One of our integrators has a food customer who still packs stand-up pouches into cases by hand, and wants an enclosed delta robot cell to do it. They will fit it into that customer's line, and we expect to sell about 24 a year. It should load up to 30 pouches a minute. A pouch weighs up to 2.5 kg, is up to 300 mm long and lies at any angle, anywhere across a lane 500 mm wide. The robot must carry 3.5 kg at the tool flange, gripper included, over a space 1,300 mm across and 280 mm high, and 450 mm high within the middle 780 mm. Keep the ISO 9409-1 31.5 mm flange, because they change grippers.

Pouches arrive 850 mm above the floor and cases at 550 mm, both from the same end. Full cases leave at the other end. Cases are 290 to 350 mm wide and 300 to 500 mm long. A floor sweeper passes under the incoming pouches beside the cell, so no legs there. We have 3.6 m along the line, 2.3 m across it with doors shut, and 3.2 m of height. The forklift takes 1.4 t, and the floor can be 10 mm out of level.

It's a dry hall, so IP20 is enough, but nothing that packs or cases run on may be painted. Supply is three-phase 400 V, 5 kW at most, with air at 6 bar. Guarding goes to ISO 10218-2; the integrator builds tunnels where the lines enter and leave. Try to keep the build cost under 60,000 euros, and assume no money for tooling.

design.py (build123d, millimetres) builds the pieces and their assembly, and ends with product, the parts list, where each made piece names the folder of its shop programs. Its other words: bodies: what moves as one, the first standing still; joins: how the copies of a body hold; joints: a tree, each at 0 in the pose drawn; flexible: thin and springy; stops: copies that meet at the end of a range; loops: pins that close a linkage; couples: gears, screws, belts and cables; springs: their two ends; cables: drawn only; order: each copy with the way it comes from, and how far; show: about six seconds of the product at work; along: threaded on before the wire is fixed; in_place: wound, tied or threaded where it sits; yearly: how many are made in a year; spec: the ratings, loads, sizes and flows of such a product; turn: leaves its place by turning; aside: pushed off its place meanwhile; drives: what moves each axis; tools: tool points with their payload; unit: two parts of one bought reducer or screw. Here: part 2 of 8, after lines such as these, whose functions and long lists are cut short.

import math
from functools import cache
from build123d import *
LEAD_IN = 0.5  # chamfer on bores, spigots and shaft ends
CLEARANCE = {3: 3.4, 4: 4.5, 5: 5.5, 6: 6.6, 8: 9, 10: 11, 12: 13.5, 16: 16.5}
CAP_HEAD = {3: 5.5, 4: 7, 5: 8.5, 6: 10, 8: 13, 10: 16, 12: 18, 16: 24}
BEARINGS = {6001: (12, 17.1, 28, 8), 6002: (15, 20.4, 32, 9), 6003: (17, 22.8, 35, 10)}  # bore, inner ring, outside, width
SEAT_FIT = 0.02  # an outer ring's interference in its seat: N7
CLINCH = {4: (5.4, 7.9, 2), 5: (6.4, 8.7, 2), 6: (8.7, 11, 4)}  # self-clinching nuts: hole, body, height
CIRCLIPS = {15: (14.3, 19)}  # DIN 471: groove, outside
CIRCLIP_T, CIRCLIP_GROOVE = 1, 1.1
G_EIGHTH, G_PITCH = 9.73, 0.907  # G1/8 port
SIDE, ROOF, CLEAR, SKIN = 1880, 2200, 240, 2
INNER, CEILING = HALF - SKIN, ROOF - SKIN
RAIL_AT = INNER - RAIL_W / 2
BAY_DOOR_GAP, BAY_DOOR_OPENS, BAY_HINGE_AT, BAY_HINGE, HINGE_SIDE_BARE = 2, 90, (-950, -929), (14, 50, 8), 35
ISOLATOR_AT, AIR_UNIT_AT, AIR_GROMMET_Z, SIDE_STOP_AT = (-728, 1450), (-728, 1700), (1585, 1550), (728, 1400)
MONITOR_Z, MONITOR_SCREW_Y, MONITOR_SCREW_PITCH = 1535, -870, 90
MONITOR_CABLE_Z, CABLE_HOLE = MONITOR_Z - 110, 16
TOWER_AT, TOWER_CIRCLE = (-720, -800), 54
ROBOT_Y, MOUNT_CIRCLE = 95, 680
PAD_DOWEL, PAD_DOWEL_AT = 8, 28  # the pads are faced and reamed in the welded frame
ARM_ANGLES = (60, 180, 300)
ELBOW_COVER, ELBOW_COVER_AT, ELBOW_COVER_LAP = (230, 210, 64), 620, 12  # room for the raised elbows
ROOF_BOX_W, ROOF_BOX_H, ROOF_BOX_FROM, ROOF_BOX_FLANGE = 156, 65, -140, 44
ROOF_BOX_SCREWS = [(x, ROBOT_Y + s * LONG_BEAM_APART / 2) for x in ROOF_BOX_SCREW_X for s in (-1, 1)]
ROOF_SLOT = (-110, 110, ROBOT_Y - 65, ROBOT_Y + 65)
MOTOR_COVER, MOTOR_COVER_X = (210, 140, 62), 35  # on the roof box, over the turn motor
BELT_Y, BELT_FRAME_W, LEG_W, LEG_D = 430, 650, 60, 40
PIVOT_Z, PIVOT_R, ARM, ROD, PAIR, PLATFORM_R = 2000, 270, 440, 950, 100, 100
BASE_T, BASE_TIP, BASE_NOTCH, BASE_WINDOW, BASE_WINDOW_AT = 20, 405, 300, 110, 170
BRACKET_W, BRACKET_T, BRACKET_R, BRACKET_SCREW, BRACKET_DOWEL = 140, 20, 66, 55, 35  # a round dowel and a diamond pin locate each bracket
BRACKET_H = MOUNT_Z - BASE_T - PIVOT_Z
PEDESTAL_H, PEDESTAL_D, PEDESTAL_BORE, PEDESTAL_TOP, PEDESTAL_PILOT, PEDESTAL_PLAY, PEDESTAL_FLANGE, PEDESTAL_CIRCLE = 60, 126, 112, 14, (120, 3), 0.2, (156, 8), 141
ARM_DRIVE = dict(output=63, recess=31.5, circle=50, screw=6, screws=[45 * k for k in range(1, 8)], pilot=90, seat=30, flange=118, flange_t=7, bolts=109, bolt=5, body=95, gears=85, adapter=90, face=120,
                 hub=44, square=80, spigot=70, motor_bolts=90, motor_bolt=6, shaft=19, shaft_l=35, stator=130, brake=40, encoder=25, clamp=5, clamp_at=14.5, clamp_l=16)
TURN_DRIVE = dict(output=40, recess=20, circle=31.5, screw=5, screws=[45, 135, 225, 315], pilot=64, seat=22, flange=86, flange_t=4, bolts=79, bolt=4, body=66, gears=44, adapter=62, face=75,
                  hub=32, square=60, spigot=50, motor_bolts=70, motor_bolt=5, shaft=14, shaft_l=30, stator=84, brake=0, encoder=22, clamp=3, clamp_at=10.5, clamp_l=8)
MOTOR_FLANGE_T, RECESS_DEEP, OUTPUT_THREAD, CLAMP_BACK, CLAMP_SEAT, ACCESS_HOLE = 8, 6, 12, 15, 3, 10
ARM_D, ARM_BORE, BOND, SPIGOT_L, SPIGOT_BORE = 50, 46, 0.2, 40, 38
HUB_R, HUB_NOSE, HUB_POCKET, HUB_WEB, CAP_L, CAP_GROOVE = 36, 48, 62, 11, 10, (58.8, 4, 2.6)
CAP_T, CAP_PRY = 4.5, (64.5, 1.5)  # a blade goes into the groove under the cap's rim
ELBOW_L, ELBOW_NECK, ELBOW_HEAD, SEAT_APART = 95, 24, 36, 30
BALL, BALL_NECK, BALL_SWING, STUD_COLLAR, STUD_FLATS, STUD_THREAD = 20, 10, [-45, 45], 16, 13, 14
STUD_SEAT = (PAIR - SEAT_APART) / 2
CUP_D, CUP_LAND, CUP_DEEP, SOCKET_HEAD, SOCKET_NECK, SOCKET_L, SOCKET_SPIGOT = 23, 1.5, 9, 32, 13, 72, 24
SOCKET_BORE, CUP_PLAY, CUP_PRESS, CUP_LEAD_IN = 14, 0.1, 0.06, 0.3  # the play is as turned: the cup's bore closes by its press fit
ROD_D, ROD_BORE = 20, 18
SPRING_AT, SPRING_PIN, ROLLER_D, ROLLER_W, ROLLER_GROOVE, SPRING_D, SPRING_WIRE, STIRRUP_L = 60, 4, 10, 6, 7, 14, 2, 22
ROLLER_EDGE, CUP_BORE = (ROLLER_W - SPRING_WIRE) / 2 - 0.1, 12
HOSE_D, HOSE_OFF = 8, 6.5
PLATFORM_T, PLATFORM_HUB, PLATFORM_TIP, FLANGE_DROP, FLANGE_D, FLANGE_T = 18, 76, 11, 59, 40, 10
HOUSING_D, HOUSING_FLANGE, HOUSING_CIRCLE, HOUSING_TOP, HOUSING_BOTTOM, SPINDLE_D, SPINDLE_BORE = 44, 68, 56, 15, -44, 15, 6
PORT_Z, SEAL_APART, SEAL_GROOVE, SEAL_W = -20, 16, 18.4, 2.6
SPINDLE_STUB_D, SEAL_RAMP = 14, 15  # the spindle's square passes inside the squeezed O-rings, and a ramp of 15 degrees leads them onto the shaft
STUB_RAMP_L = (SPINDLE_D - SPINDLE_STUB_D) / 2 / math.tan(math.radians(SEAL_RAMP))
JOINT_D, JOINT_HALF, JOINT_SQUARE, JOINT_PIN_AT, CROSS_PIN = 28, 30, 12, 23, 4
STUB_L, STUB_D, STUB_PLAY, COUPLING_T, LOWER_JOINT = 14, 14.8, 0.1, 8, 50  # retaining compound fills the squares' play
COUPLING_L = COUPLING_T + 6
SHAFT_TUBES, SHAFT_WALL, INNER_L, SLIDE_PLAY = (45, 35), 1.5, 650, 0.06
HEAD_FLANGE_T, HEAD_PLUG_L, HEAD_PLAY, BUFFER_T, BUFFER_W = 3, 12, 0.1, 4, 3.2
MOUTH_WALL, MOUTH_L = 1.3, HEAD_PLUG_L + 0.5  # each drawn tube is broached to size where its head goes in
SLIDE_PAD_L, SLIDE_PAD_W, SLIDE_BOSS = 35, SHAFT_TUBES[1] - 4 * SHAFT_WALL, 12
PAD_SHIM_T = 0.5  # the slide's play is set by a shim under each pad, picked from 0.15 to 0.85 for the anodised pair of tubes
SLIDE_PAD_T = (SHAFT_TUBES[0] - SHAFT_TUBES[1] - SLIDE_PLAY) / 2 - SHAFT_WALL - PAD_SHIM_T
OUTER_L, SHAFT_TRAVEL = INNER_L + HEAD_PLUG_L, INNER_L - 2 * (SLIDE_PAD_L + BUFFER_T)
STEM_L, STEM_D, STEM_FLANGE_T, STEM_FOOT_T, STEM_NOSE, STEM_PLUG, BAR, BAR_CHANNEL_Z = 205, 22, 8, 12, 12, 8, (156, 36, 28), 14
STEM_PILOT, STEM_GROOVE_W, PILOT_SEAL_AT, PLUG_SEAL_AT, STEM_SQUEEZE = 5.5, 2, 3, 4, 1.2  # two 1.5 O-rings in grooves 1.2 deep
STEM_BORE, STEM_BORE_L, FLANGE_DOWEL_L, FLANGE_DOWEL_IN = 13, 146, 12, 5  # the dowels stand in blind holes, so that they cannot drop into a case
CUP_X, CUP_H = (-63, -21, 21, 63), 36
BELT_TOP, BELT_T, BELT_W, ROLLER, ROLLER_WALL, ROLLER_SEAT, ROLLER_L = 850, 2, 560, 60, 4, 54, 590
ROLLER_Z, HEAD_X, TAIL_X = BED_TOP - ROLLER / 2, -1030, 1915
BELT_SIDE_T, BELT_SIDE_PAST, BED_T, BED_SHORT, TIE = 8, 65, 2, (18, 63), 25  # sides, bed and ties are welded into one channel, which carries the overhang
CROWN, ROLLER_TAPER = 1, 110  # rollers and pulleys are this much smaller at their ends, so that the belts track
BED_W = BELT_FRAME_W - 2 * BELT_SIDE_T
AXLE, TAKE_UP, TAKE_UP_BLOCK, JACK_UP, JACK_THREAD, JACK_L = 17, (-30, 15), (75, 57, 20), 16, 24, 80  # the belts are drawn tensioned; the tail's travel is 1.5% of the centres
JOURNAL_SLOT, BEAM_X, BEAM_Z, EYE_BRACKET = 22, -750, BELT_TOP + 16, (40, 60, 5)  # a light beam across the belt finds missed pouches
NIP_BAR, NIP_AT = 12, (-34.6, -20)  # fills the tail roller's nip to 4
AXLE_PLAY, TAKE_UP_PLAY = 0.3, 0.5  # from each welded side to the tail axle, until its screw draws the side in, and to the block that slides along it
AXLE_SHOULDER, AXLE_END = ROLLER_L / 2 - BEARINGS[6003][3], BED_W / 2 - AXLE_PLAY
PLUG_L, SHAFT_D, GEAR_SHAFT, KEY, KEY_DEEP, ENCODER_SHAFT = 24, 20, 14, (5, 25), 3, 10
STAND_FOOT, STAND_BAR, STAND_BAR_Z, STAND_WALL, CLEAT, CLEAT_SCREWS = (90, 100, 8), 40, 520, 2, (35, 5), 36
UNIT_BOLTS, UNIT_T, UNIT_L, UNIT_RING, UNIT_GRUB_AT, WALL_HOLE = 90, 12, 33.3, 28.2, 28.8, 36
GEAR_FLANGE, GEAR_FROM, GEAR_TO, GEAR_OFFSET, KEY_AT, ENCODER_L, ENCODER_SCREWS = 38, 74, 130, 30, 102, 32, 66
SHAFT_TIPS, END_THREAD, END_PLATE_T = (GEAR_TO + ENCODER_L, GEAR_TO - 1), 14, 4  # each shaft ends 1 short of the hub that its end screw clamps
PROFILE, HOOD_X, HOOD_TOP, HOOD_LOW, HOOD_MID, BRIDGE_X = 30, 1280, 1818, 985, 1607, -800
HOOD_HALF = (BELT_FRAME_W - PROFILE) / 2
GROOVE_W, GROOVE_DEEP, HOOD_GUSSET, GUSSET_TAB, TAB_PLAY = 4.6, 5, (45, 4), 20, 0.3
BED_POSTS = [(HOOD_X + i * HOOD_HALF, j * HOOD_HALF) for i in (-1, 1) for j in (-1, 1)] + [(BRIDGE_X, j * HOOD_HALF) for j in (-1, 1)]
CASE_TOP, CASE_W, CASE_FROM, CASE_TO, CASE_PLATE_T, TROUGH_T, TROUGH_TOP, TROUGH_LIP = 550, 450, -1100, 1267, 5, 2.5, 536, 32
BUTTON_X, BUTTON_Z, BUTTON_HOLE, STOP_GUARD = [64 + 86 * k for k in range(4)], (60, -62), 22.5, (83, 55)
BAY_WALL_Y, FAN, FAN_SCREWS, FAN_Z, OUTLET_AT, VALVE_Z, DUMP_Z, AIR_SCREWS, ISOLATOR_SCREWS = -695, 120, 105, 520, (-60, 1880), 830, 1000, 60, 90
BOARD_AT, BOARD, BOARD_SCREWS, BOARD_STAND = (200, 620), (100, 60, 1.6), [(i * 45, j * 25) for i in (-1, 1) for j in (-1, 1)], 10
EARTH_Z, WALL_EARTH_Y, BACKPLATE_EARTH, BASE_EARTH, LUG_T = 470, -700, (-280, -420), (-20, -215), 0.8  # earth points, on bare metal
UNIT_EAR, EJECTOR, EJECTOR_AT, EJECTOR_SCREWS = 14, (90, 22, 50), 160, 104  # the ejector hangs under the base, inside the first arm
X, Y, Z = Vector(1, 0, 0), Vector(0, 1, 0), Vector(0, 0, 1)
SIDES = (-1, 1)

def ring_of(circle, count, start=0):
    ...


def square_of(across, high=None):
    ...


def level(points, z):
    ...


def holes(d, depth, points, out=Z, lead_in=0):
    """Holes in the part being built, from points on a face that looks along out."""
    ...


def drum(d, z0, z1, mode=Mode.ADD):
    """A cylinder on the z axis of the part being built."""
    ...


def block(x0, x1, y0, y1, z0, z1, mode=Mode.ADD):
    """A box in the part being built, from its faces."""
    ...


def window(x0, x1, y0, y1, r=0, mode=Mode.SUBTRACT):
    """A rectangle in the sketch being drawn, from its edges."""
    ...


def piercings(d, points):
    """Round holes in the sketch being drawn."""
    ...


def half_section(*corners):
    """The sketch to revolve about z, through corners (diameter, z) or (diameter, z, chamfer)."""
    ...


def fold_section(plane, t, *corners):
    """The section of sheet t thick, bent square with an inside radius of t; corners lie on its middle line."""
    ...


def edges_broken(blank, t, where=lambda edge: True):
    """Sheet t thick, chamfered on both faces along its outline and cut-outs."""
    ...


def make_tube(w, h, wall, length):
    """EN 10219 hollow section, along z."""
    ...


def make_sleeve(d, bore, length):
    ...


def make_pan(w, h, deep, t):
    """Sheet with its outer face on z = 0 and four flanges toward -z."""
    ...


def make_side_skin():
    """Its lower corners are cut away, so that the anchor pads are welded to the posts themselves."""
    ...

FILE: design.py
@cache
def make_outfeed_skin_blank():
    """Seen from outside, the bay is at the right."""
    on_skin = lambda y, z, points=((0, 0),): [(x - y, z + up, SKIN) for x, up in points]
    with BuildPart() as skin:
        add(make_side_skin())
        block(INNER - HINGE_SIDE_BARE, INNER, CLEAR, ROOF, 0, SKIN, Mode.SUBTRACT)
        holes(BUTTON_HOLE, SKIN, on_skin(*ISOLATOR_AT) + on_skin(*SIDE_STOP_AT))
        holes(CLINCH[5][0], SKIN, on_skin(*AIR_UNIT_AT, ring_of(AIR_SCREWS, 2)))
        holes(CABLE_HOLE, SKIN, [(-AIR_UNIT_AT[0], z, SKIN) for z in AIR_GROMMET_Z])
    return skin.part


@cache
def make_outfeed_skin():
    return edges_broken(make_outfeed_skin_blank(), SKIN)


@cache
def make_infeed_skin_blank():
    with BuildPart() as skin:
        add(make_side_skin())
        holes(CLEARANCE[8], SKIN, [(MONITOR_SCREW_Y, MONITOR_Z + s * MONITOR_SCREW_PITCH / 2, SKIN) for s in SIDES])
        holes(CABLE_HOLE, SKIN, [(MONITOR_SCREW_Y, MONITOR_CABLE_Z, SKIN)])
    return skin.part


@cache
def make_infeed_skin():
    return edges_broken(make_infeed_skin_blank(), SKIN)


@cache
def make_roof_skin():
    with BuildPart() as skin:
        with BuildSketch():
            Rectangle(2 * INNER, 2 * INNER)
            window(*ROOF_SLOT, 10)
            with Locations(*[Location((0, ROBOT_Y), a) * Location((ELBOW_COVER_AT, 0)) for a in ARM_ANGLES]):
                RectangleRounded(ELBOW_COVER[0] - 2 * ELBOW_COVER_LAP, ELBOW_COVER[1] - 2 * ELBOW_COVER_LAP, 10, mode=Mode.SUBTRACT)
            piercings(CLEARANCE[5], ROOF_BOX_SCREWS)
            with Locations(TOWER_AT):
                Circle(CABLE_HOLE / 2, mode=Mode.SUBTRACT)
                piercings(CLINCH[4][0], ring_of(TOWER_CIRCLE, 3))
        extrude(amount=SKIN)
    return skin.part


def make_elbow_cover():
    return make_pan(*ELBOW_COVER, SKIN)


@cache
def make_roof_box_blank():
    wall, top, rim = (ROOF_BOX_W - SKIN) / 2, ROOF_BOX_H - SKIN / 2, ROOF_BOX_W / 2 + ROOF_BOX_FLANGE
    section = fold_section(Plane.YZ.offset(ROOF_BOX_FROM + SKIN), SKIN, (-rim, SKIN / 2), (-wall, SKIN / 2), (-wall, top), (wall, top), (wall, SKIN / 2), (rim, SKIN / 2))
    with BuildPart() as box:
        extrude(section, INNER - SKIN - ROOF_BOX_FROM, dir=X)
        holes(CLEARANCE[5], SKIN, [(x, y - ROBOT_Y, SKIN) for x, y in ROOF_BOX_SCREWS])
        with BuildSketch(Plane.XY.offset(ROOF_BOX_H)):
            with Locations((MOTOR_COVER_X, 0)):
                RectangleRounded(MOTOR_COVER[0] - 2 * ELBOW_COVER_LAP, MOTOR_COVER[1] - 2 * ELBOW_COVER_LAP, 10)
        extrude(amount=-SKIN, mode=Mode.SUBTRACT)
    return box.part


@cache
def make_roof_box():
    return edges_broken(make_roof_box_blank(), SKIN)


def make_motor_cover():
    return make_pan(*MOTOR_COVER, SKIN)


@cache
def make_roof_box_end():
    with BuildPart() as end:
        with BuildSketch() as outline:
            window(-ROOF_BOX_W / 2, ROOF_BOX_W / 2, 0, ROOF_BOX_H, mode=Mode.ADD)
            fillet(outline.vertices().group_by(Axis.Y)[-1], 2 * SKIN)
        extrude(amount=SKIN)
    return end.part

# ---- Robot base and servo drives ----


def arm_point(angle, x, y):
    """A point given in one arm's directions, about the robot's centre."""
    return tuple(Vector(x, y).rotate(Axis.Z, angle))[:2]


@cache
def make_robot_base():
    bracket_y, edge = ARM_D / 2 + ARM_DRIVE["seat"] - BRACKET_T / 2, PIVOT_R + BRACKET_W / 2 + 5
    lobe = [(BASE_NOTCH, -70, 30), (BASE_NOTCH, bracket_y - 15, 12), (edge, bracket_y - 15, 10), (edge, bracket_y + 35, 30), (*arm_point(60, BASE_TIP, 0), 40)]
    corners = [(arm_point(a, x, y), r) for a in ARM_ANGLES for x, y, r in lobe]
    in_bracket = lambda reach: [(*arm_point(a, PIVOT_R + s * reach, bracket_y), BASE_T) for a in ARM_ANGLES for s in SIDES]
    with BuildPart() as base:
        with BuildSketch() as outline:
            Polygon(*[p for p, _ in corners], align=None)
            for p, r in corners:
                fillet(outline.vertices().sort_by_distance(p)[0], r)
            piercings(BASE_WINDOW, ring_of(2 * BASE_WINDOW_AT, 3))
        extrude(amount=BASE_T)
        holes(PEDESTAL_PILOT[0], BASE_T, [(0, 0, BASE_T)], lead_in=LEAD_IN)
        holes(5, BASE_T, level(ring_of(PEDESTAL_CIRCLE, 4, 45), BASE_T))
        holes(PAD_DOWEL, BASE_T, [(x, y - math.copysign(PAD_DOWEL_AT, y), BASE_T) for x, y in ring_of(MOUNT_CIRCLE, 3)[1:]], lead_in=LEAD_IN)
        holes(CLEARANCE[16], BASE_T, level(ring_of(MOUNT_CIRCLE, 3), BASE_T))
        holes(CLEARANCE[10], BASE_T, in_bracket(BRACKET_SCREW))
        holes(6, BASE_T, in_bracket(BRACKET_DOWEL), lead_in=LEAD_IN)
        holes(5, BASE_T, [(*BASE_EARTH, BASE_T)])
        holes(4, BASE_T, [(*arm_point(ARM_ANGLES[0], EJECTOR_AT, s * EJECTOR_SCREWS / 2), BASE_T) for s in SIDES])
    return base.part


@cache
def make_reducer_bracket():
    with BuildPart() as bracket:
        with BuildSketch():
            Circle(BRACKET_R)
            window(-BRACKET_W / 2, BRACKET_W / 2, -BRACKET_H, -BRACKET_H + 30, mode=Mode.ADD)
            reach = math.hypot(BRACKET_W / 2, BRACKET_H - 30)
            touch = math.acos(BRACKET_R / reach) - math.atan2(BRACKET_H - 30, BRACKET_W / 2)
            x, y = BRACKET_R * math.cos(touch), BRACKET_R * math.sin(touch)
            Polygon((-BRACKET_W / 2, 30 - BRACKET_H), (BRACKET_W / 2, 30 - BRACKET_H), (x, y), (-x, y), align=None)
        extrude(amount=BRACKET_T)
        holes(ARM_DRIVE["pilot"], BRACKET_T, [(0, 0, BRACKET_T)], lead_in=LEAD_IN)
        holes(ARM_DRIVE["bolt"], BRACKET_T, level(ring_of(ARM_DRIVE["bolts"], 8, 22.5), BRACKET_T))
        holes(10, 27, [(s * BRACKET_SCREW, -BRACKET_H, BRACKET_T / 2) for s in SIDES], -Y)
        holes(6, 12, [(s * BRACKET_DOWEL, -BRACKET_H, BRACKET_T / 2) for s in SIDES], -Y)
    return bracket.part


def output_screws(drive):
    return [ring_of(drive["circle"], 1, a)[0] for a in drive["screws"]]


def clamp_spot(drive, y):
    """A point on the axis of the clamping hub's screw."""
    return -drive["clamp_at"], y, drive["face"] - CLAMP_BACK


@cache
def make_access_plug():
    with BuildPart() as plug:
        revolve(half_section((0, 2), (ACCESS_HOLE + 4, 2, 1), (ACCESS_HOLE + 4, 0), (ACCESS_HOLE, 0), (ACCESS_HOLE, -6, LEAD_IN), (0, -6)), Axis.Z)
    return plug.part


def make_reducer_housing(drive):
    d = drive
    with BuildPart() as housing:
        revolve(half_section((d["output"] + 0.2, 5), (d["pilot"], 5, 1), (d["pilot"], d["seat"]), (d["flange"], d["seat"]), (d["flange"], d["seat"] + d["flange_t"]), (d["body"], d["seat"] + d["flange_t"]),
                             (d["body"], d["gears"]), (d["hub"] + 0.2, d["gears"]), (d["hub"] + 0.2, d["seat"] + 11), (d["output"] + 0.2, d["seat"] + 11)), Axis.Z)
        with BuildSketch(Plane.XY.offset(d["gears"])):  # motor adapter
            RectangleRounded(d["adapter"], d["adapter"], 4)
            Circle(d["hub"] / 2 + 0.1, mode=Mode.SUBTRACT)
        extrude(amount=d["face"] - d["gears"])
        holes(d["spigot"], 4, [(0, 0, d["face"])], lead_in=LEAD_IN)
        holes(d["motor_bolt"], 14, level(ring_of(d["motor_bolts"], 4, 45), d["face"]))
        holes(CLEARANCE[d["bolt"]], d["flange_t"], level(ring_of(d["bolts"], 8, 22.5), d["seat"] + d["flange_t"]))
        holes(ACCESS_HOLE, d["adapter"] / 2, [clamp_spot(d, d["adapter"] / 2)], Y)
    return housing.part


def make_reducer_output(drive):
    with BuildPart() as output:
        revolve(half_section((0, 0), (drive["output"], 0, LEAD_IN), (drive["output"], drive["seat"] + 10.9), (0, drive["seat"] + 10.9)), Axis.Z)
        holes(drive["recess"], RECESS_DEEP, [(0, 0, 0)], -Z, LEAD_IN)
        holes(drive["screw"], OUTPUT_THREAD, level(output_screws(drive), 0), -Z)
        holes(drive["screw"], 8, [(drive["circle"] / 2, 0, 0)], -Z)  # dowel
    return output.part


def make_reducer_input(drive):
    """Sun gear and slit clamping hub, with the keyway for the motor's shaft."""
    mouth, floor = drive["face"] - 6, drive["face"] - drive["shaft_l"] - 1
    with BuildPart() as hub:
        drum(drive["hub"], drive["seat"] + 11, mouth)
        holes(drive["shaft"], mouth - floor, [(0, 0, mouth)], lead_in=LEAD_IN)
        block(0, drive["shaft"] / 2 + 2.5, -2.5, 2.5, floor, mouth, Mode.SUBTRACT)
        block(-drive["hub"], 0, -0.75, 0.75, floor, mouth, Mode.SUBTRACT)
        holes(CAP_HEAD[drive["clamp"]] + 0.5, drive["hub"] - CLAMP_SEAT, [clamp_spot(drive, drive["hub"])], Y)
        holes(CLEARANCE[drive["clamp"]], CLAMP_SEAT, [clamp_spot(drive, CLAMP_SEAT)], Y)
        holes(drive["clamp"], drive["hub"], [clamp_spot(drive, 0)], Y)
    return hub.part


def make_motor_stator(drive):
    d, side = drive, drive["square"]
    with BuildPart() as case:
        with BuildSketch():
            RectangleRounded(side, side, 3)
        extrude(amount=MOTOR_FLANGE_T)
        with BuildSketch(Plane.XY.offset(MOTOR_FLANGE_T)):
            Rectangle(side, side)
            with Locations(*square_of(side)):
                RectangleRounded(side * 0.38, side * 0.38, 5, mode=Mode.SUBTRACT)
        extrude(amount=d["stator"] - MOTOR_FLANGE_T)
        drum(d["spigot"], -3, 0)
        block(-12, 12, -side / 2 - 18, -side / 2, d["stator"] - 32, d["stator"] - 6)  # keyed power and brake socket
        drum(d["shaft"] + 0.2, -3, d["stator"], Mode.SUBTRACT)
        drum(side / 2 + 1, 20, d["stator"] - 12, Mode.SUBTRACT)
        holes(CLEARANCE[d["motor_bolt"]], MOTOR_FLANGE_T, level(ring_of(d["motor_bolts"], 4, 45), MOTOR_FLANGE_T))
    return case.part


def make_motor_rotor(drive):
    with BuildPart() as rotor:
        drum(drive["shaft"], -drive["shaft_l"], drive["stator"] + drive["brake"] + 10)
        drum(drive["square"] / 2, 20.1, drive["stator"] - 12.1)  # magnets
        block(0, drive["shaft"] / 2 + 2, -2.5, 2.5, 3 - drive["shaft_l"], -8)  # key
    return rotor.part


def make_motor_end(drive, length, blind):
    """The brake, or the encoder under its cap with a keyed socket."""
    side = drive["square"]
    with BuildPart() as end:
        with BuildSketch():
            Rectangle(side, side)
            with Locations(*square_of(side)):
                RectangleRounded(side * 0.38, side * 0.38, 5, mode=Mode.SUBTRACT)
        extrude(amount=length)
        drum(drive["shaft"] + 0.2, 0, 11 if blind else length, Mode.SUBTRACT)
        if blind:
            block(-9, 9, -side / 2 - 14, -side / 2, 2, length - 2)
    return end.part


@cache
def make_turn_pedestal_blank():
    """z = 0 on the base."""
    (pilot, pilot_l), (flange, flange_t), seat, under = PEDESTAL_PILOT, PEDESTAL_FLANGE, TURN_DRIVE["pilot"], PEDESTAL_H - PEDESTAL_TOP
    with BuildPart() as blank:
        revolve(half_section((PEDESTAL_BORE, -pilot_l), (pilot - PEDESTAL_PLAY, -pilot_l, LEAD_IN), (pilot - PEDESTAL_PLAY, 0), (flange, 0), (flange, flange_t, LEAD_IN), (PEDESTAL_D, flange_t), (PEDESTAL_D, PEDESTAL_H, LEAD_IN),
                             (seat, PEDESTAL_H, LEAD_IN), (seat, under), (PEDESTAL_BORE, under)), Axis.Z)
    return blank.part


@cache
def make_turn_pedestal():
    with BuildPart() as pedestal:
        add(make_turn_pedestal_blank())
        holes(TURN_DRIVE["bolt"], PEDESTAL_TOP, level(ring_of(TURN_DRIVE["bolts"], 8, 22.5), PEDESTAL_H))
        holes(CLEARANCE[5], PEDESTAL_FLANGE[1], level(ring_of(PEDESTAL_CIRCLE, 4, 45), PEDESTAL_FLANGE[1]))
    return pedestal.part


@cache
def make_brake_board():
    with BuildPart() as board:
        with BuildSketch():
            RectangleRounded(*BOARD[:2], 2)
            piercings(3.2, BOARD_SCREWS)
        extrude(amount=BOARD[2])
    return board.part


@cache
def make_board_standoff():
    with BuildPart() as standoff:
        with BuildSketch():
            RegularPolygon(2.75, 6, major_radius=False)
        extrude(amount=BOARD_STAND)
        drum(3, -6, 0)
        holes(3, 7, [(0, 0, BOARD_STAND)])
    return standoff.part

# ---- Arms and rods ----


@cache
def make_arm_hub():
    """z along the pivot, 0 on the reducer's face; the arm points along x."""
    spigot = Plane((HUB_NOSE, 0, -ARM_D / 2), z_dir=X)
    with BuildPart() as hub:
        with BuildSketch() as outline:
            Circle(HUB_R)
            window(0, HUB_NOSE, -ARM_D / 2, ARM_D / 2, mode=Mode.ADD)
            fillet(outline.vertices().filter_by(lambda v: 1 < v.X < HUB_NOSE - 1), 12)
        extrude(amount=-ARM_D)
        revolve(half_section((0, 0), (ARM_DRIVE["recess"] - 0.02, 0), (ARM_DRIVE["recess"] - 0.02, RECESS_DEEP - 2, LEAD_IN), (0, RECESS_DEEP - 2)), Axis.Z)
        revolve(spigot * half_section((0, 0), (ARM_BORE - BOND, 0), (ARM_BORE - BOND, SPIGOT_L, LEAD_IN), (0, SPIGOT_L)), Axis(spigot.origin, X))
        holes(SPIGOT_BORE, SPIGOT_L, [spigot.origin + X * SPIGOT_L], X)
        holes(HUB_POCKET, ARM_D - HUB_WEB, [(0, 0, -ARM_D)], -Z, LEAD_IN)
        holes(CLEARANCE[6], HUB_WEB, level(output_screws(ARM_DRIVE), 0))
        holes(6, HUB_WEB, [(ARM_DRIVE["circle"] / 2, 0, 0)], lead_in=LEAD_IN)
    return hub.part


@cache
def make_hub_cap():
    """Its O-ring seals the pocket and holds the cap."""
    plug, (groove, at, wide) = HUB_POCKET - 0.2, CAP_GROOVE
    with BuildPart() as cap:
        revolve(half_section((0, CAP_T), (2 * HUB_R - 2, CAP_T, 1.5), (2 * HUB_R - 2, CAP_PRY[1]), CAP_PRY, (CAP_PRY[0], 0), (plug, 0), (plug, -at), (groove, -at), (groove, -at - wide), (plug, -at - wide), (plug, -CAP_L, LEAD_IN),
                             (HUB_POCKET - 8, -CAP_L), (HUB_POCKET - 8, 0), (0, 0)), Axis.Z)
    return cap.part


@cache
def make_elbow_blank():
    """z along the arm, 0 on the line between the balls."""
    end, head = -ELBOW_L - SPIGOT_L, ELBOW_HEAD / 2 - 3
    with BuildPart() as blank:
        revolve(half_section((0, head), (ELBOW_HEAD, head, 3), (ELBOW_HEAD, -head + 3), (ELBOW_NECK, -head - 12), (ELBOW_NECK, -50), (ARM_D, 5 - ELBOW_L), (ARM_D, -ELBOW_L), (ARM_BORE - BOND, -ELBOW_L),
                             (ARM_BORE - BOND, end, LEAD_IN), (SPIGOT_BORE, end), (SPIGOT_BORE, 5 - ELBOW_L), (0, 5 - ELBOW_L)), Axis.Z)
    return blank.part


@cache
def make_elbow():
    with BuildPart() as elbow:
        add(make_elbow_blank())
        for s in SIDES:
            block(s * SEAT_APART / 2, s * ELBOW_HEAD, -ELBOW_HEAD, ELBOW_HEAD, -30, 30, Mode.SUBTRACT)
        holes(10, SEAT_APART, [(SEAT_APART / 2, 0, 0)], X)
    return elbow.part


@cache
def make_ball_stud_blank():
    """The ball's centre is the origin; the thread points to -z."""
    collar, root = 7 - STUD_SEAT, -STUD_SEAT
    with BuildPart() as blank:
        Sphere(BALL / 2)
        drum(BALL, BALL / 2 - 1, BALL, Mode.SUBTRACT)
        revolve(half_section((0, 0), (BALL_NECK, 0), (BALL_NECK, -14), (STUD_FLATS - 1, collar + 2), (STUD_COLLAR, collar), (STUD_COLLAR, root), (8, root), (8, root - 2.5), (10, root - 2.5),
                             (10, root - STUD_THREAD, 1), (0, root - STUD_THREAD)), Axis.Z)
    return blank.part


@cache
def make_ball_stud():
    with BuildPart() as ball:
        add(make_ball_stud_blank())
        for s in SIDES:
            block(s * STUD_FLATS / 2, s * BALL, -BALL, BALL, -STUD_SEAT, -BALL, Mode.SUBTRACT)
    return ball.part


@cache
def make_socket_blank():
    """The ball's centre is the origin; z runs into the rod."""
    end = SOCKET_L + SOCKET_SPIGOT
    with BuildPart() as blank:
        Sphere(SOCKET_HEAD / 2)
        drum(SOCKET_HEAD, -SOCKET_HEAD, 2 - SOCKET_HEAD / 2, Mode.SUBTRACT)
        revolve(half_section((0, 0), (SOCKET_NECK, 0), (SOCKET_NECK, 26), (ROD_D, 48), (ROD_D, SOCKET_L), (ROD_BORE - BOND, SOCKET_L), (ROD_BORE - BOND, end, LEAD_IN), (13, end), (13, SOCKET_L - 2), (0, SOCKET_L - 2)), Axis.Z)
    return blank.part


@cache
def make_socket():
    with BuildPart() as socket:
        add(make_socket_blank())
        block(-SOCKET_HEAD, -CUP_LAND, -SOCKET_HEAD, SOCKET_HEAD, -SOCKET_HEAD, SOCKET_HEAD / 2 + 1, Mode.SUBTRACT)
        holes(CUP_D, CUP_LAND + CUP_DEEP, [(-CUP_LAND, 0, 0)], -X, LEAD_IN)
        holes(SOCKET_BORE, SOCKET_HEAD, [(0, 0, 0)], -X)
        holes(SPRING_PIN, ROD_D, [(0, ROD_D / 2, SPRING_AT)], Y)
    return socket.part


@cache
def make_bearing_cup():
    """It wraps the ball to its equator and goes on as a straight land, so that no load along the rod cams it off; the springs only keep it seated."""
    bore, outside = BALL + CUP_PLAY, CUP_D + CUP_PRESS
    with BuildPart() as cup:
        revolve(half_section((CUP_BORE, 0), (bore, 0), (bore, -CUP_LAND, CUP_LEAD_IN), (outside, -CUP_LAND), (outside, CUP_DEEP, LEAD_IN), (CUP_BORE, CUP_DEEP)), Axis.Z)
        Sphere(bore / 2, mode=Mode.SUBTRACT)
    return cup.part


@cache
def make_spring_roller():
    edge = ROLLER_EDGE
    with BuildPart() as roller:
        revolve(half_section((SPRING_PIN - 0.05, 0), (ROLLER_D, 0), (ROLLER_D, edge), (ROLLER_GROOVE, edge), (ROLLER_GROOVE, ROLLER_W - edge), (ROLLER_D, ROLLER_W - edge), (ROLLER_D, ROLLER_W), (SPRING_PIN - 0.05, ROLLER_W)), Axis.Z)
    return roller.part


@cache
def make_rod_spring():
    """An extension spring along z with a stirrup at each end, whose hooks lie round the rollers."""
    leg, hook = (ROD_D + ROLLER_W) / 2, ROLLER_GROOVE / 2
    with BuildPart() as spring:
        drum(SPRING_D, STIRRUP_L, PAIR - STIRRUP_L)
        drum(SPRING_D - 2 * SPRING_WIRE, STIRRUP_L, PAIR - STIRRUP_L, Mode.SUBTRACT)
        for z, s in ((0, 1), (PAIR, -1)):
            for side in SIDES:
                with BuildSketch(Plane((0, side * leg, z), x_dir=Z * s, z_dir=Y * s)):
                    Circle(hook + SPRING_WIRE)
                    window(0, 2 * hook, -2 * hook, 2 * hook)
                    window(0, STIRRUP_L + SPRING_WIRE, hook, hook + SPRING_WIRE, mode=Mode.ADD)
                    Circle(hook, mode=Mode.SUBTRACT)
                extrude(amount=SPRING_WIRE / 2, both=True)
            block(hook, hook + SPRING_WIRE, -leg, leg, z + s * STIRRUP_L, z + s * (STIRRUP_L + SPRING_WIRE))
    return spring.part


@cache
def make_hose_clip(tube):
    with BuildPart() as clip:
        with BuildSketch():
            Circle(tube / 2 + 1.4)
            with Locations((tube / 2 + HOSE_OFF, 0)):
                Circle(HOSE_D / 2 + 2.4)
                Circle(HOSE_D / 2 + 1, mode=Mode.SUBTRACT)
            Circle(tube / 2, mode=Mode.SUBTRACT)
            window(-tube, 0, -tube * 0.4, tube * 0.4)
        extrude(amount=5, both=True)
    return clip.part

# ---- Platform, telescopic shaft and gripper ----


@cache
def make_platform():
    with BuildPart() as platform:
        with BuildSketch(Plane.XY.offset(-PLATFORM_T / 2)) as outline:
            Circle(PLATFORM_HUB / 2)
            with PolarLocations(0, 3):
                window(0, PLATFORM_R + PLATFORM_TIP, -SEAT_APART / 2, SEAT_APART / 2, 3, Mode.ADD)
            fillet(outline.vertices().filter_by(lambda v: abs(math.hypot(v.X, v.Y) - PLATFORM_HUB / 2) < 0.01), 16)
            with PolarLocations((PLATFORM_HUB / 2 + PLATFORM_R - 8) / 2, 3):
                SlotOverall(40, 18, mode=Mode.SUBTRACT)
        extrude(amount=PLATFORM_T)
        holes(HOUSING_D, PLATFORM_T, [(0, 0, PLATFORM_T / 2)], lead_in=LEAD_IN)
        holes(4, PLATFORM_T, level(ring_of(HOUSING_CIRCLE, 3), PLATFORM_T / 2))
        for a in (0, 120, 240):
            holes(10, SEAT_APART, [(*arm_point(a, PLATFORM_R, SEAT_APART / 2), 0)], Y.rotate(Axis.Z, a))
    return platform.part


@cache
def make_spindle_housing_blank():
    """Two bearing seats, and between them the vacuum groove with an O-ring groove on each side."""
    _, _, outside, width = BEARINGS[6002]
    seat, land, relief, under = outside - SEAT_FIT, SPINDLE_D + 0.2, outside - 4, PLATFORM_T / 2
    groove = lambda z, d, w: [(land, z - w / 2), (d, z - w / 2), (d, z + w / 2), (land, z + w / 2)]
    low, high = HOUSING_BOTTOM + width, HOUSING_TOP - width
    with BuildPart() as blank:
        revolve(half_section((seat, HOUSING_TOP, LEAD_IN), (HOUSING_FLANGE, HOUSING_TOP, LEAD_IN), (HOUSING_FLANGE, under), (HOUSING_D - 0.03, under), (HOUSING_D - 0.03, HOUSING_BOTTOM, LEAD_IN), (seat, HOUSING_BOTTOM, LEAD_IN),
                             (seat, low), (relief, low), (relief, low + 1), (land, low + 1, LEAD_IN), *groove(PORT_Z - SEAL_APART / 2, SEAL_GROOVE, SEAL_W), *groove(PORT_Z, SEAL_GROOVE, 6),
                             *groove(PORT_Z + SEAL_APART / 2, SEAL_GROOVE, SEAL_W), (land, PORT_Z + 13, LEAD_IN), (relief, PORT_Z + 13), (relief, high), (seat, high)), Axis.Z)
    return blank.part


@cache
def make_spindle_housing():
    port = X.rotate(Axis.Z, 60)
    with BuildPart() as housing:
        add(make_spindle_housing_blank())
        holes(CLEARANCE[4], HOUSING_TOP - PLATFORM_T / 2, level(ring_of(HOUSING_CIRCLE, 3), HOUSING_TOP))
        holes(G_EIGHTH, 10, [port * HOUSING_D / 2 + Z * PORT_Z], port)
        holes(5, HOUSING_D / 2, [port * HOUSING_D / 2 + Z * PORT_Z], port)
    return housing.part


@cache
def make_spindle_blank():
    """With the tool flange, ISO 9409-1-31.5-4-M5."""
    face, stub, clip = -FLANGE_DROP, LOWER_JOINT - JOINT_HALF, CIRCLIPS[SPINDLE_D][0]
    with BuildPart() as blank:
        revolve(half_section((TURN_DRIVE["recess"], face, LEAD_IN), (FLANGE_D, face, LEAD_IN), (FLANGE_D, face + FLANGE_T), (SPINDLE_D + 4, face + FLANGE_T), (SPINDLE_D + 4, HOUSING_BOTTOM), (SPINDLE_D, HOUSING_BOTTOM),
                             (SPINDLE_D, HOUSING_TOP), (clip, HOUSING_TOP), (clip, HOUSING_TOP + CIRCLIP_GROOVE), (SPINDLE_D, HOUSING_TOP + CIRCLIP_GROOVE), (SPINDLE_D, stub - STUB_RAMP_L), (SPINDLE_STUB_D, stub),
                             (SPINDLE_STUB_D, stub + STUB_L, LEAD_IN), (0, stub + STUB_L), (0, PORT_Z + 4), (SPINDLE_BORE, PORT_Z + 4), (SPINDLE_BORE, face + RECESS_DEEP), (TURN_DRIVE["recess"], face + RECESS_DEEP)), Axis.Z)
    return blank.part


def square_stub(root, way):
    """Four flats and the pin's hole, on a stub that runs up (1) or down (-1) from this z in the part being built."""
    with BuildSketch(Plane.XY.offset(root), mode=Mode.PRIVATE) as waste:
        Circle(STUB_D)
        Rectangle(JOINT_SQUARE - STUB_PLAY, JOINT_SQUARE - STUB_PLAY, mode=Mode.SUBTRACT)
    extrude(waste.sketch, way * STUB_L, mode=Mode.SUBTRACT)
    holes(CROSS_PIN, STUB_D, [(STUB_D / 2, 0, root + way * (JOINT_HALF - JOINT_PIN_AT))], X)


@cache
def make_spindle():
    with BuildPart() as spindle:
        add(make_spindle_blank())
        holes(5, FLANGE_T, level(output_screws(TURN_DRIVE) + [(TURN_DRIVE["circle"] / 2, 0)], -FLANGE_DROP), -Z)
        holes(4, SPINDLE_D, [(SPINDLE_D / 2, 0, PORT_Z)], X)
        square_stub(LOWER_JOINT - JOINT_HALF, 1)
    return spindle.part


@cache
def make_joint_yoke():
    """The joint's centre is the origin; the hub lies toward +z, the journals on y."""
    with BuildPart() as yoke:
        with BuildSketch(Plane.XZ):
            Circle(6)
            window(-6, 6, 0, JOINT_HALF / 2, mode=Mode.ADD)
            window(-JOINT_D, JOINT_D, JOINT_HALF / 2, JOINT_HALF, mode=Mode.ADD)
            Circle(3.05, mode=Mode.SUBTRACT)
        extrude(amount=JOINT_D, both=True)
        drum(JOINT_D, -JOINT_HALF, JOINT_HALF, Mode.INTERSECT)
        block(-JOINT_D, JOINT_D, -8.1, 8.1, -JOINT_HALF, JOINT_HALF / 2, Mode.SUBTRACT)
        block(-JOINT_SQUARE / 2, JOINT_SQUARE / 2, -JOINT_SQUARE / 2, JOINT_SQUARE / 2, JOINT_HALF - STUB_L - 0.2, JOINT_HALF, Mode.SUBTRACT)
        holes(CROSS_PIN, JOINT_D, [(JOINT_D / 2, 0, JOINT_PIN_AT)], X)
    return yoke.part


@cache
def make_joint_cross():
    with BuildPart() as cross:
        Box(10, 10, 10)
        for turn in ((90, 0, 0), (0, 90, 0)):
            Cylinder(4, 16, rotation=turn)
            Cylinder(3, JOINT_D - 2, rotation=turn)
    return cross.part


@cache
def make_spring_pin(length):
    with BuildPart() as pin:
        revolve(half_section((CROSS_PIN - 1.6, 0), (CROSS_PIN + 0.04, 0, 0.4), (CROSS_PIN + 0.04, length, 0.4), (CROSS_PIN - 1.6, length)), Axis.Z)
        block(0, CROSS_PIN, -0.25, 0.25, 0, length, Mode.SUBTRACT)
    return pin.part


@cache
def make_shaft_coupling_blank():
    """z = 0 on the reducer's face."""
    pilot = TURN_DRIVE["recess"] - 0.02
    with BuildPart() as blank:
        revolve(half_section((0, 4), (pilot, 4, LEAD_IN), (pilot, 0), (FLANGE_D + 2, 0), (FLANGE_D + 2, -COUPLING_T, LEAD_IN), (20, -COUPLING_T), (20, -COUPLING_L), (STUB_D, -COUPLING_L),
                             (STUB_D, -COUPLING_L - STUB_L, LEAD_IN), (0, -COUPLING_L - STUB_L)), Axis.Z)
    return blank.part


@cache
def make_shaft_coupling():
    with BuildPart() as coupling:
        add(make_shaft_coupling_blank())
        holes(CLEARANCE[5], COUPLING_T, level(output_screws(TURN_DRIVE), 0))
        holes(5, FLANGE_DOWEL_IN, [(TURN_DRIVE["circle"] / 2, 0, 0)])
        square_stub(-COUPLING_L, -1)
    return coupling.part

@cache
def make_shaft_head(tube):
    """z = 0 on the joint's hub; a square plug toward +z drives the tube."""
    plug = tube - 2 * MOUTH_WALL - HEAD_PLAY
    with BuildPart() as head:
        revolve(half_section((0, -STUB_L), (STUB_D, -STUB_L, LEAD_IN), (STUB_D, 0), (0, 0)), Axis.Z)
        square_stub(0, -1)
        with BuildSketch():
            RectangleRounded(tube, tube, 2 * SHAFT_WALL)
        extrude(amount=HEAD_FLANGE_T)
        with BuildSketch(Plane.XY.offset(HEAD_FLANGE_T)):
            RectangleRounded(plug, plug, 2)
        extrude(amount=HEAD_PLUG_L)
        chamfer(head.faces().sort_by(Axis.Z)[-1].edges(), LEAD_IN)
        holes(CROSS_PIN, tube, [(tube / 2, 0, HEAD_FLANGE_T + HEAD_PLUG_L / 2)], X)
    return head.part


def make_upper_head():
    return make_shaft_head(SHAFT_TUBES[0])


def make_lower_head():
    return make_shaft_head(SHAFT_TUBES[1])


def tube_mouth(side):
    """Width, height and corner radius of a shaft tube's broached mouth."""
    return side - 2 * MOUTH_WALL, side - 2 * MOUTH_WALL, 2 * SHAFT_WALL - MOUTH_WALL


@cache
def make_shaft_tube(side, length):
    """Its far end has a hole in each wall for a pad; the end on z = 0 has the mouth for its head, and the hole for the pin."""
    with BuildPart() as tube:
        add(make_tube(side, side, SHAFT_WALL, length))
        with BuildSketch():
            RectangleRounded(*tube_mouth(side))
        extrude(amount=MOUTH_L, mode=Mode.SUBTRACT)
        for out in (X, Y):
            holes(SLIDE_BOSS, side, [out * side / 2 + Z * (length - SLIDE_PAD_L / 2)], out)
        holes(CROSS_PIN, side, [(side / 2, 0, HEAD_PLUG_L / 2)], X)
    return tube.part


def make_outer_tube():
    return make_shaft_tube(SHAFT_TUBES[0], OUTER_L)


def make_inner_tube():
    return make_shaft_tube(SHAFT_TUBES[1], INNER_L)


@cache
def make_wide_pad():
    """As wide as the inner tube's flat. The boss toward -z passes through its shim and is pressed into a wall."""
    with BuildPart() as pad:
        with BuildSketch():
            RectangleRounded(SLIDE_PAD_L, SLIDE_PAD_W, 1)
        extrude(amount=SLIDE_PAD_T)
        chamfer(pad.faces().sort_by(Axis.Z)[-1].edges(), 0.3)
        drum(SLIDE_BOSS + 0.06, 0.1 - SHAFT_WALL - PAD_SHIM_T, 0)
    return pad.part


@cache
def make_pad_shim():
    """It backs the whole pad, whose edges carry the torque."""
    with BuildPart() as shim:
        with BuildSketch():
            RectangleRounded(SLIDE_PAD_L, SLIDE_PAD_W, 1)
            Circle(SLIDE_BOSS / 2 + 0.5, mode=Mode.SUBTRACT)
        extrude(amount=PAD_SHIM_T)
    return shim.part


@cache
def make_large_buffer():
    tube = SHAFT_TUBES[1]
    with BuildPart() as buffer:
        with BuildSketch():
            RectangleRounded(tube + 2 * BUFFER_W, tube + 2 * BUFFER_W, 2 * SHAFT_WALL)
            RectangleRounded(tube, tube, 2 * SHAFT_WALL, mode=Mode.SUBTRACT)
        extrude(amount=BUFFER_T)
    return buffer.part


@cache
def make_gripper_stem_blank():
    """z = 0 on the tool flange; the foot is a second flange, for the bar."""
    pilot, nose, half, rim, foot = TURN_DRIVE["recess"] - 0.02, STEM_NOSE - 0.04, STEM_GROOVE_W / 2, FLANGE_D + 2, STEM_FOOT_T - STEM_L
    groove = lambda d, bore, z: [(d, z + half), (bore - 2 * STEM_SQUEEZE, z + half), (bore - 2 * STEM_SQUEEZE, z - half), (d, z - half)]
    with BuildPart() as blank:
        revolve(half_section((STEM_BORE, STEM_PILOT), (pilot, STEM_PILOT, LEAD_IN), *groove(pilot, TURN_DRIVE["recess"], PILOT_SEAL_AT), (pilot, 0), (rim, 0, LEAD_IN), (rim, -STEM_FLANGE_T),
                             (STEM_D, -STEM_FLANGE_T), (STEM_D, foot), (rim, foot), (rim, -STEM_L, LEAD_IN), (nose, -STEM_L), *groove(nose, STEM_NOSE, -STEM_L - PLUG_SEAL_AT),
                             (nose, -STEM_L - STEM_PLUG, LEAD_IN), (SPINDLE_BORE, -STEM_L - STEM_PLUG), (SPINDLE_BORE, -STEM_BORE_L - 1.3), (STEM_BORE, -STEM_BORE_L)), Axis.Z)
    return blank.part


@cache
def make_gripper_stem():
    """A key reaches the upper screws through the foot's tapped holes."""
    with BuildPart() as stem:
        add(make_gripper_stem_blank())
        holes(CLEARANCE[5], STEM_FLANGE_T, level(output_screws(TURN_DRIVE), 0))
        holes(6, STEM_FOOT_T, level(output_screws(TURN_DRIVE), -STEM_L), -Z)
        for z, out in ((0, Z), (-STEM_L, -Z)):
            holes(5, FLANGE_DOWEL_IN, [(TURN_DRIVE["circle"] / 2, 0, z)], out)
    return stem.part


@cache
def make_gripper_bar():
    length, width, height = BAR
    with BuildPart() as bar:
        with BuildSketch():
            RectangleRounded(length, width, 3)
        extrude(amount=height)
        holes(STEM_NOSE, height - BAR_CHANNEL_Z - 2, [(0, 0, height)], lead_in=LEAD_IN)
        holes(CLEARANCE[6], height, level(output_screws(TURN_DRIVE), height))
        holes(5, FLANGE_DOWEL_L - FLANGE_DOWEL_IN + 0.5, [(TURN_DRIVE["circle"] / 2, 0, height)])
        holes(G_EIGHTH, BAR_CHANNEL_Z, [(x, 0, 0) for x in CUP_X], -Z)
        holes(6.8, length, [(length / 2, 0, BAR_CHANNEL_Z)], X)
        for s in SIDES:
            holes(8, 9, [(s * length / 2, 0, BAR_CHANNEL_Z)], s * X)
    return bar.part


@cache
def make_cup_fitting():
    with BuildPart() as fitting:
        with BuildSketch():
            RegularPolygon(7, 6, major_radius=False)
        extrude(amount=-5)
        drum(G_EIGHTH, 0, 7.5)
        drum(8, -12, 0)
        drum(4, -12, 7.5, Mode.SUBTRACT)
    return fitting.part


@cache
def make_suction_cup():
    outside = [(12.8, -5), (12.8, -12), (36.8, -19), (36.8, -20), (22.4, -27), (40, -CUP_H)]
    with BuildPart() as cup:
        revolve(half_section(*outside, *[(d - 4.8, z) for d, z in reversed(outside)]), Axis.Z)
    return cup.part


@cache
def make_hose_fitting():
    """Push-in fitting for 8 tube; its G1/8 thread points to -z."""
    with BuildPart() as fitting:
        with BuildSketch():
            RegularPolygon(7, 6, major_radius=False)
        extrude(amount=8)
        drum(13, 8, 20)
        drum(G_EIGHTH, -6, 0)
        drum(5, -6, 20, Mode.SUBTRACT)
        holes(HOSE_D, 16, [(0, 0, 20)])
    return fitting.part

# ---- Conveyor drives ----


def oval(big, small, apart):
    """The outline of a two-bolt flange."""
    lean = math.asin((big - small) / apart)
    s, c = math.sin(lean), math.cos(lean)
    with BuildSketch(mode=Mode.PRIVATE) as outline:
        Circle(big / 2)
        for side in SIDES:
            with Locations((side * apart / 2, 0)):
                Circle(small / 2)
            corners = [(big / 2 * s, -big / 2 * c), (apart / 2 + small / 2 * s, -small / 2 * c), (apart / 2 + small / 2 * s, small / 2 * c), (big / 2 * s, big / 2 * c)]
            Polygon(*[(side * x, side * y) for x, y in corners], align=None)
    return outline.sketch

UNIT_BOLT_SPOTS, GRUB_WAYS = [(s * UNIT_BOLTS / 2, 0) for s in SIDES], [X.rotate(Axis.Z, a) for a in (30, 150)]


@cache
def make_bearing_unit_housing():
    with BuildPart() as housing:
        extrude(oval(60, 23, UNIT_BOLTS), UNIT_T)
        revolve(half_section((0, UNIT_T), (56, UNIT_T), (55, 25.5), (0, 25.5)), Axis.Z)
        drum(UNIT_RING + 0.1, 0, UNIT_L, Mode.SUBTRACT)
        holes(40, 3, [(0, 0, 25.5)])
        holes(12, UNIT_T, level(UNIT_BOLT_SPOTS, UNIT_T))
    return housing.part


@cache
def make_bearing_unit_ring():
    with BuildPart() as ring:
        revolve(half_section((SHAFT_D, 2.3), (UNIT_RING, 2.3, 0.6), (UNIT_RING, UNIT_L, 0.6), (SHAFT_D, UNIT_L)), Axis.Z)
        for out in GRUB_WAYS:
            holes(6, UNIT_RING / 2, [out * UNIT_RING / 2 + Z * UNIT_GRUB_AT], out)
    return ring.part


def make_shaft_end_plate():
    return make_sleeve(20, CLEARANCE[5], END_PLATE_T)


def make_gear_spacer():
    return make_sleeve(20, CLEARANCE[10], GEAR_FLANGE - UNIT_T)


@cache
def make_gearmotor_case():
    """Worm box on a two-bolt output flange; the motor points to -x."""
    middle = (GEAR_FROM + GEAR_TO) / 2
    motor = Plane((-40, GEAR_OFFSET, middle), z_dir=-X)
    with BuildPart() as case:
        extrude(Plane.XY.offset(GEAR_FLANGE) * oval(64, 24, UNIT_BOLTS), 8)
        drum(56, GEAR_FLANGE, GEAR_FROM)
        with BuildSketch(Plane.XY.offset(GEAR_FROM)):
            window(-40, 40, -40, 57, 8, Mode.ADD)
        extrude(amount=GEAR_TO - GEAR_FROM)
        revolve(motor * half_section((0, 0), (50, 0), (50, 24), (90, 24), (90, 34), (112, 40), (112, 150), (120, 150), (120, 214, 12), (0, 214)), Axis(motor.origin, -X))
        block(-175, -100, GEAR_OFFSET - 96, GEAR_OFFSET - 45, middle - 36, middle + 36)  # terminal box
        drum(25.1, GEAR_FLANGE, GEAR_TO, Mode.SUBTRACT)
        holes(CLEARANCE[10], 8, level(UNIT_BOLT_SPOTS, GEAR_FLANGE + 8))
        holes(4, 10, level(ring_of(ENCODER_SCREWS, 2), GEAR_TO))
    return case.part


@cache
def make_gearmotor_hub():
    with BuildPart() as hub:
        drum(25, GEAR_FROM - 4, GEAR_TO)
        drum(GEAR_SHAFT, GEAR_FROM - 4, GEAR_TO, Mode.SUBTRACT)
        block(0, GEAR_SHAFT / 2 + 2.3, -KEY[0] / 2, KEY[0] / 2, GEAR_FROM - 4, GEAR_TO, Mode.SUBTRACT)
    return hub.part


@cache
def make_drive_key():
    with BuildPart() as key:
        with BuildSketch(Plane.YZ.offset(GEAR_SHAFT / 2 - KEY_DEEP)):
            with Locations((0, KEY_AT)):
                SlotOverall(KEY[1], KEY[0], rotation=90)
        extrude(amount=KEY[0])
    return key.part


@cache
def make_belt_encoder_case():
    with BuildPart() as case:
        extrude(oval(58, 12, ENCODER_SCREWS), 3)
        drum(58, 0, ENCODER_L)
        drum(16.1, 0, ENCODER_L, Mode.SUBTRACT)
        holes(CLEARANCE[4], 3, level(ring_of(ENCODER_SCREWS, 2), 3))
    return case.part


def keyed_end(tip):
    """A drive shaft's outline from the gearbox's shoulder on."""
    step, seat = GEAR_FROM - 4, GEAR_SHAFT - 0.02
    return [(SHAFT_D, step, LEAD_IN), (seat, step), *([(seat, GEAR_TO - 1, LEAD_IN), (ENCODER_SHAFT - 0.02, GEAR_TO - 1), (ENCODER_SHAFT - 0.02, tip, LEAD_IN)] if tip > GEAR_TO else [(seat, tip, LEAD_IN)]),
            (5, tip), (5, tip - END_THREAD), (0, tip - END_THREAD)]


def roller_plug():
    """The outline of the end that is welded into the drive roller."""
    face = (ROLLER_L - BELT_FRAME_W) / 2
    return [(0, face - PLUG_L), (ROLLER_SEAT - 0.1, face - PLUG_L, 1), (ROLLER_SEAT - 0.1, face), (SHAFT_D, face)]


@cache
def make_drive_journal_blank():
    with BuildPart() as blank:
        revolve(half_section(*roller_plug(), *keyed_end(SHAFT_TIPS[0])), Axis.Z)
    return blank.part


@cache
def make_drive_journal():
    with BuildPart() as journal:
        add(make_drive_journal_blank())
        add(make_drive_key(), mode=Mode.SUBTRACT)
    return journal.part


@cache
def make_plain_journal():
    with BuildPart() as journal:
        revolve(half_section(*roller_plug(), (SHAFT_D, UNIT_L + 2, LEAD_IN), (0, UNIT_L + 2)), Axis.Z)
    return journal.part


@cache
def make_case_shaft_blank():
    end = -CASE_W - UNIT_L - 2
    with BuildPart() as blank:
        revolve(half_section((0, end), (SHAFT_D, end, LEAD_IN), *keyed_end(SHAFT_TIPS[1])), Axis.Z)
    return blank.part


@cache
def make_case_shaft():
    with BuildPart() as shaft:
        add(make_case_shaft_blank())
        add(make_drive_key(), mode=Mode.SUBTRACT)
    return shaft.part

# ---- Infeed ----


@cache
def make_belt_side_blank():
    """x as in the cell, y = 0 on the rollers' axes."""
    with BuildPart() as side:
        with BuildSketch() as outline:
            window(HEAD_X - BELT_SIDE_PAST, TAIL_X, -ROLLER / 2, ROLLER / 2, mode=Mode.ADD)
            fillet(outline.vertices().group_by(Axis.X)[0], 10)
            with Locations((TAIL_X, 0)):
                Circle(ROLLER / 2)
                with Locations((sum(TAKE_UP) / 2, 0)):
                    SlotCenterToCenter(TAKE_UP[1] - TAKE_UP[0], CLEARANCE[8], mode=Mode.SUBTRACT)
            with Locations((HEAD_X, 0)):
                Circle(WALL_HOLE / 2, mode=Mode.SUBTRACT)
                window(-JOURNAL_SLOT / 2, JOURNAL_SLOT / 2, -ROLLER, 0)
                piercings(CLEARANCE[10], UNIT_BOLT_SPOTS)
            piercings(CLEARANCE[5], [(s * RAIL_AT + k * CLEAT_SCREWS / 2, 20 - ROLLER / 2) for s in SIDES for k in SIDES])
        extrude(amount=BELT_SIDE_T / 2, both=True)
    return side.part


@cache
def make_belt_side():
    return edges_broken(make_belt_side_blank(), BELT_SIDE_T)


@cache
def make_belt_bed_blank():
    with BuildPart() as bed:
        with BuildSketch():
            window(HEAD_X + BED_SHORT[0], TAIL_X - BED_SHORT[1], -BED_W / 2, BED_W / 2, mode=Mode.ADD)
            piercings(CLEARANCE[6], BED_POSTS)
            with Locations(*square_of(2 * (HOOD_HALF - PROFILE / 2 + GROOVE_DEEP) - HOOD_GUSSET[0], 2 * HOOD_HALF + TAB_PLAY)):  # each tab lies against its slot's inner side
                with Locations((HOOD_X, 0)):
                    Rectangle(GUSSET_TAB + TAB_PLAY, HOOD_GUSSET[1] + TAB_PLAY, mode=Mode.SUBTRACT)
        extrude(amount=BED_T)
    return bed.part


@cache
def make_belt_bed():
    return edges_broken(make_belt_bed_blank(), BED_T)


@cache
def make_bed_tie():
    with BuildPart() as tie:
        Box(TIE, TIE, BED_W)
    return tie.part


@cache
def make_eye_bracket():
    """The eye's axis is the origin."""
    w, high, t = EYE_BRACKET
    with BuildPart() as bracket:
        with BuildSketch():
            window(-w / 2, w / 2, 16 - high, 16, 6, Mode.ADD)
        extrude(amount=t)
        holes(12, t, [(0, 0, t)])
    return bracket.part


@cache
def make_hood_gusset():
    with BuildPart() as gusset:
        with BuildSketch():
            Polygon((0, 0), (HOOD_GUSSET[0], 0), (HOOD_GUSSET[0], 5), (GROOVE_DEEP + 3, HOOD_GUSSET[0]), (0, HOOD_GUSSET[0]), align=None)
            window((HOOD_GUSSET[0] - GUSSET_TAB) / 2, (HOOD_GUSSET[0] + GUSSET_TAB) / 2, -BED_T, 0, mode=Mode.ADD)
        extrude(amount=HOOD_GUSSET[1] / 2, both=True)
    return gusset.part


@cache
def make_roller_tube():
    bore = ROLLER - 2 * ROLLER_WALL
    with BuildPart() as tube:
        revolve(half_section((bore, 0), (ROLLER - CROWN, 0), (ROLLER, ROLLER_TAPER), (ROLLER, ROLLER_L - ROLLER_TAPER), (ROLLER - CROWN, ROLLER_L), (bore, ROLLER_L)), Axis.Z)
        for z, out in ((0, -Z), (ROLLER_L, Z)):
            holes(ROLLER_SEAT, PLUG_L, [(0, 0, z)], out, LEAD_IN)
    return tube.part


@cache
def make_tail_plug():
    """z = 0 on the roller's end."""
    _, _, outside, width = BEARINGS[6003]
    seat = outside - SEAT_FIT
    with BuildPart() as plug:
        revolve(half_section((seat, 0, LEAD_IN), (ROLLER_SEAT - 0.06, 0), (ROLLER_SEAT - 0.06, -PLUG_L, 1), (outside - 5, -PLUG_L), (outside - 5, -width), (seat, -width)), Axis.Z)
    return plug.part


@cache
def make_tail_axle():
    with BuildPart() as axle:
        end = AXLE_END
        revolve(half_section((0, end), (AXLE, end, LEAD_IN), (AXLE, AXLE_SHOULDER), (SHAFT_D, AXLE_SHOULDER), (SHAFT_D, -AXLE_SHOULDER), (AXLE, -AXLE_SHOULDER), (AXLE, -end, LEAD_IN), (0, -end)), Axis.Z)
        for s in SIDES:
            holes(8, 20, [(0, 0, s * end)], s * Z)
    return axle.part


def make_axle_spacer():
    return make_sleeve(22, AXLE + 0.3, (BED_W - ROLLER_L) / 2 - TAKE_UP_BLOCK[2] - TAKE_UP_PLAY)


@cache
def make_take_up_block():
    """Its jack screw pushes on the last tie, and is turned from the conveyor's end with a straight key; the axle's screw then locks it."""
    length, height, t = TAKE_UP_BLOCK
    with BuildPart() as slider:
        block(15 - length, 15, -ROLLER / 2, height - ROLLER / 2, -t / 2, t / 2)
        holes(AXLE + 0.2, t, [(0, 0, t / 2)])
        holes(NIP_BAR + 0.2, t, [(*NIP_AT, t / 2)])
        holes(8, JACK_THREAD, [(15 - length, JACK_UP, 0)], -X)
        holes(CLEARANCE[8], length - JACK_THREAD, [(15, JACK_UP, 0)], X)
    return slider.part


@cache
def make_nip_bar():
    with BuildPart() as bar:
        Cylinder(NIP_BAR / 2, BED_W - 1)
    return bar.part
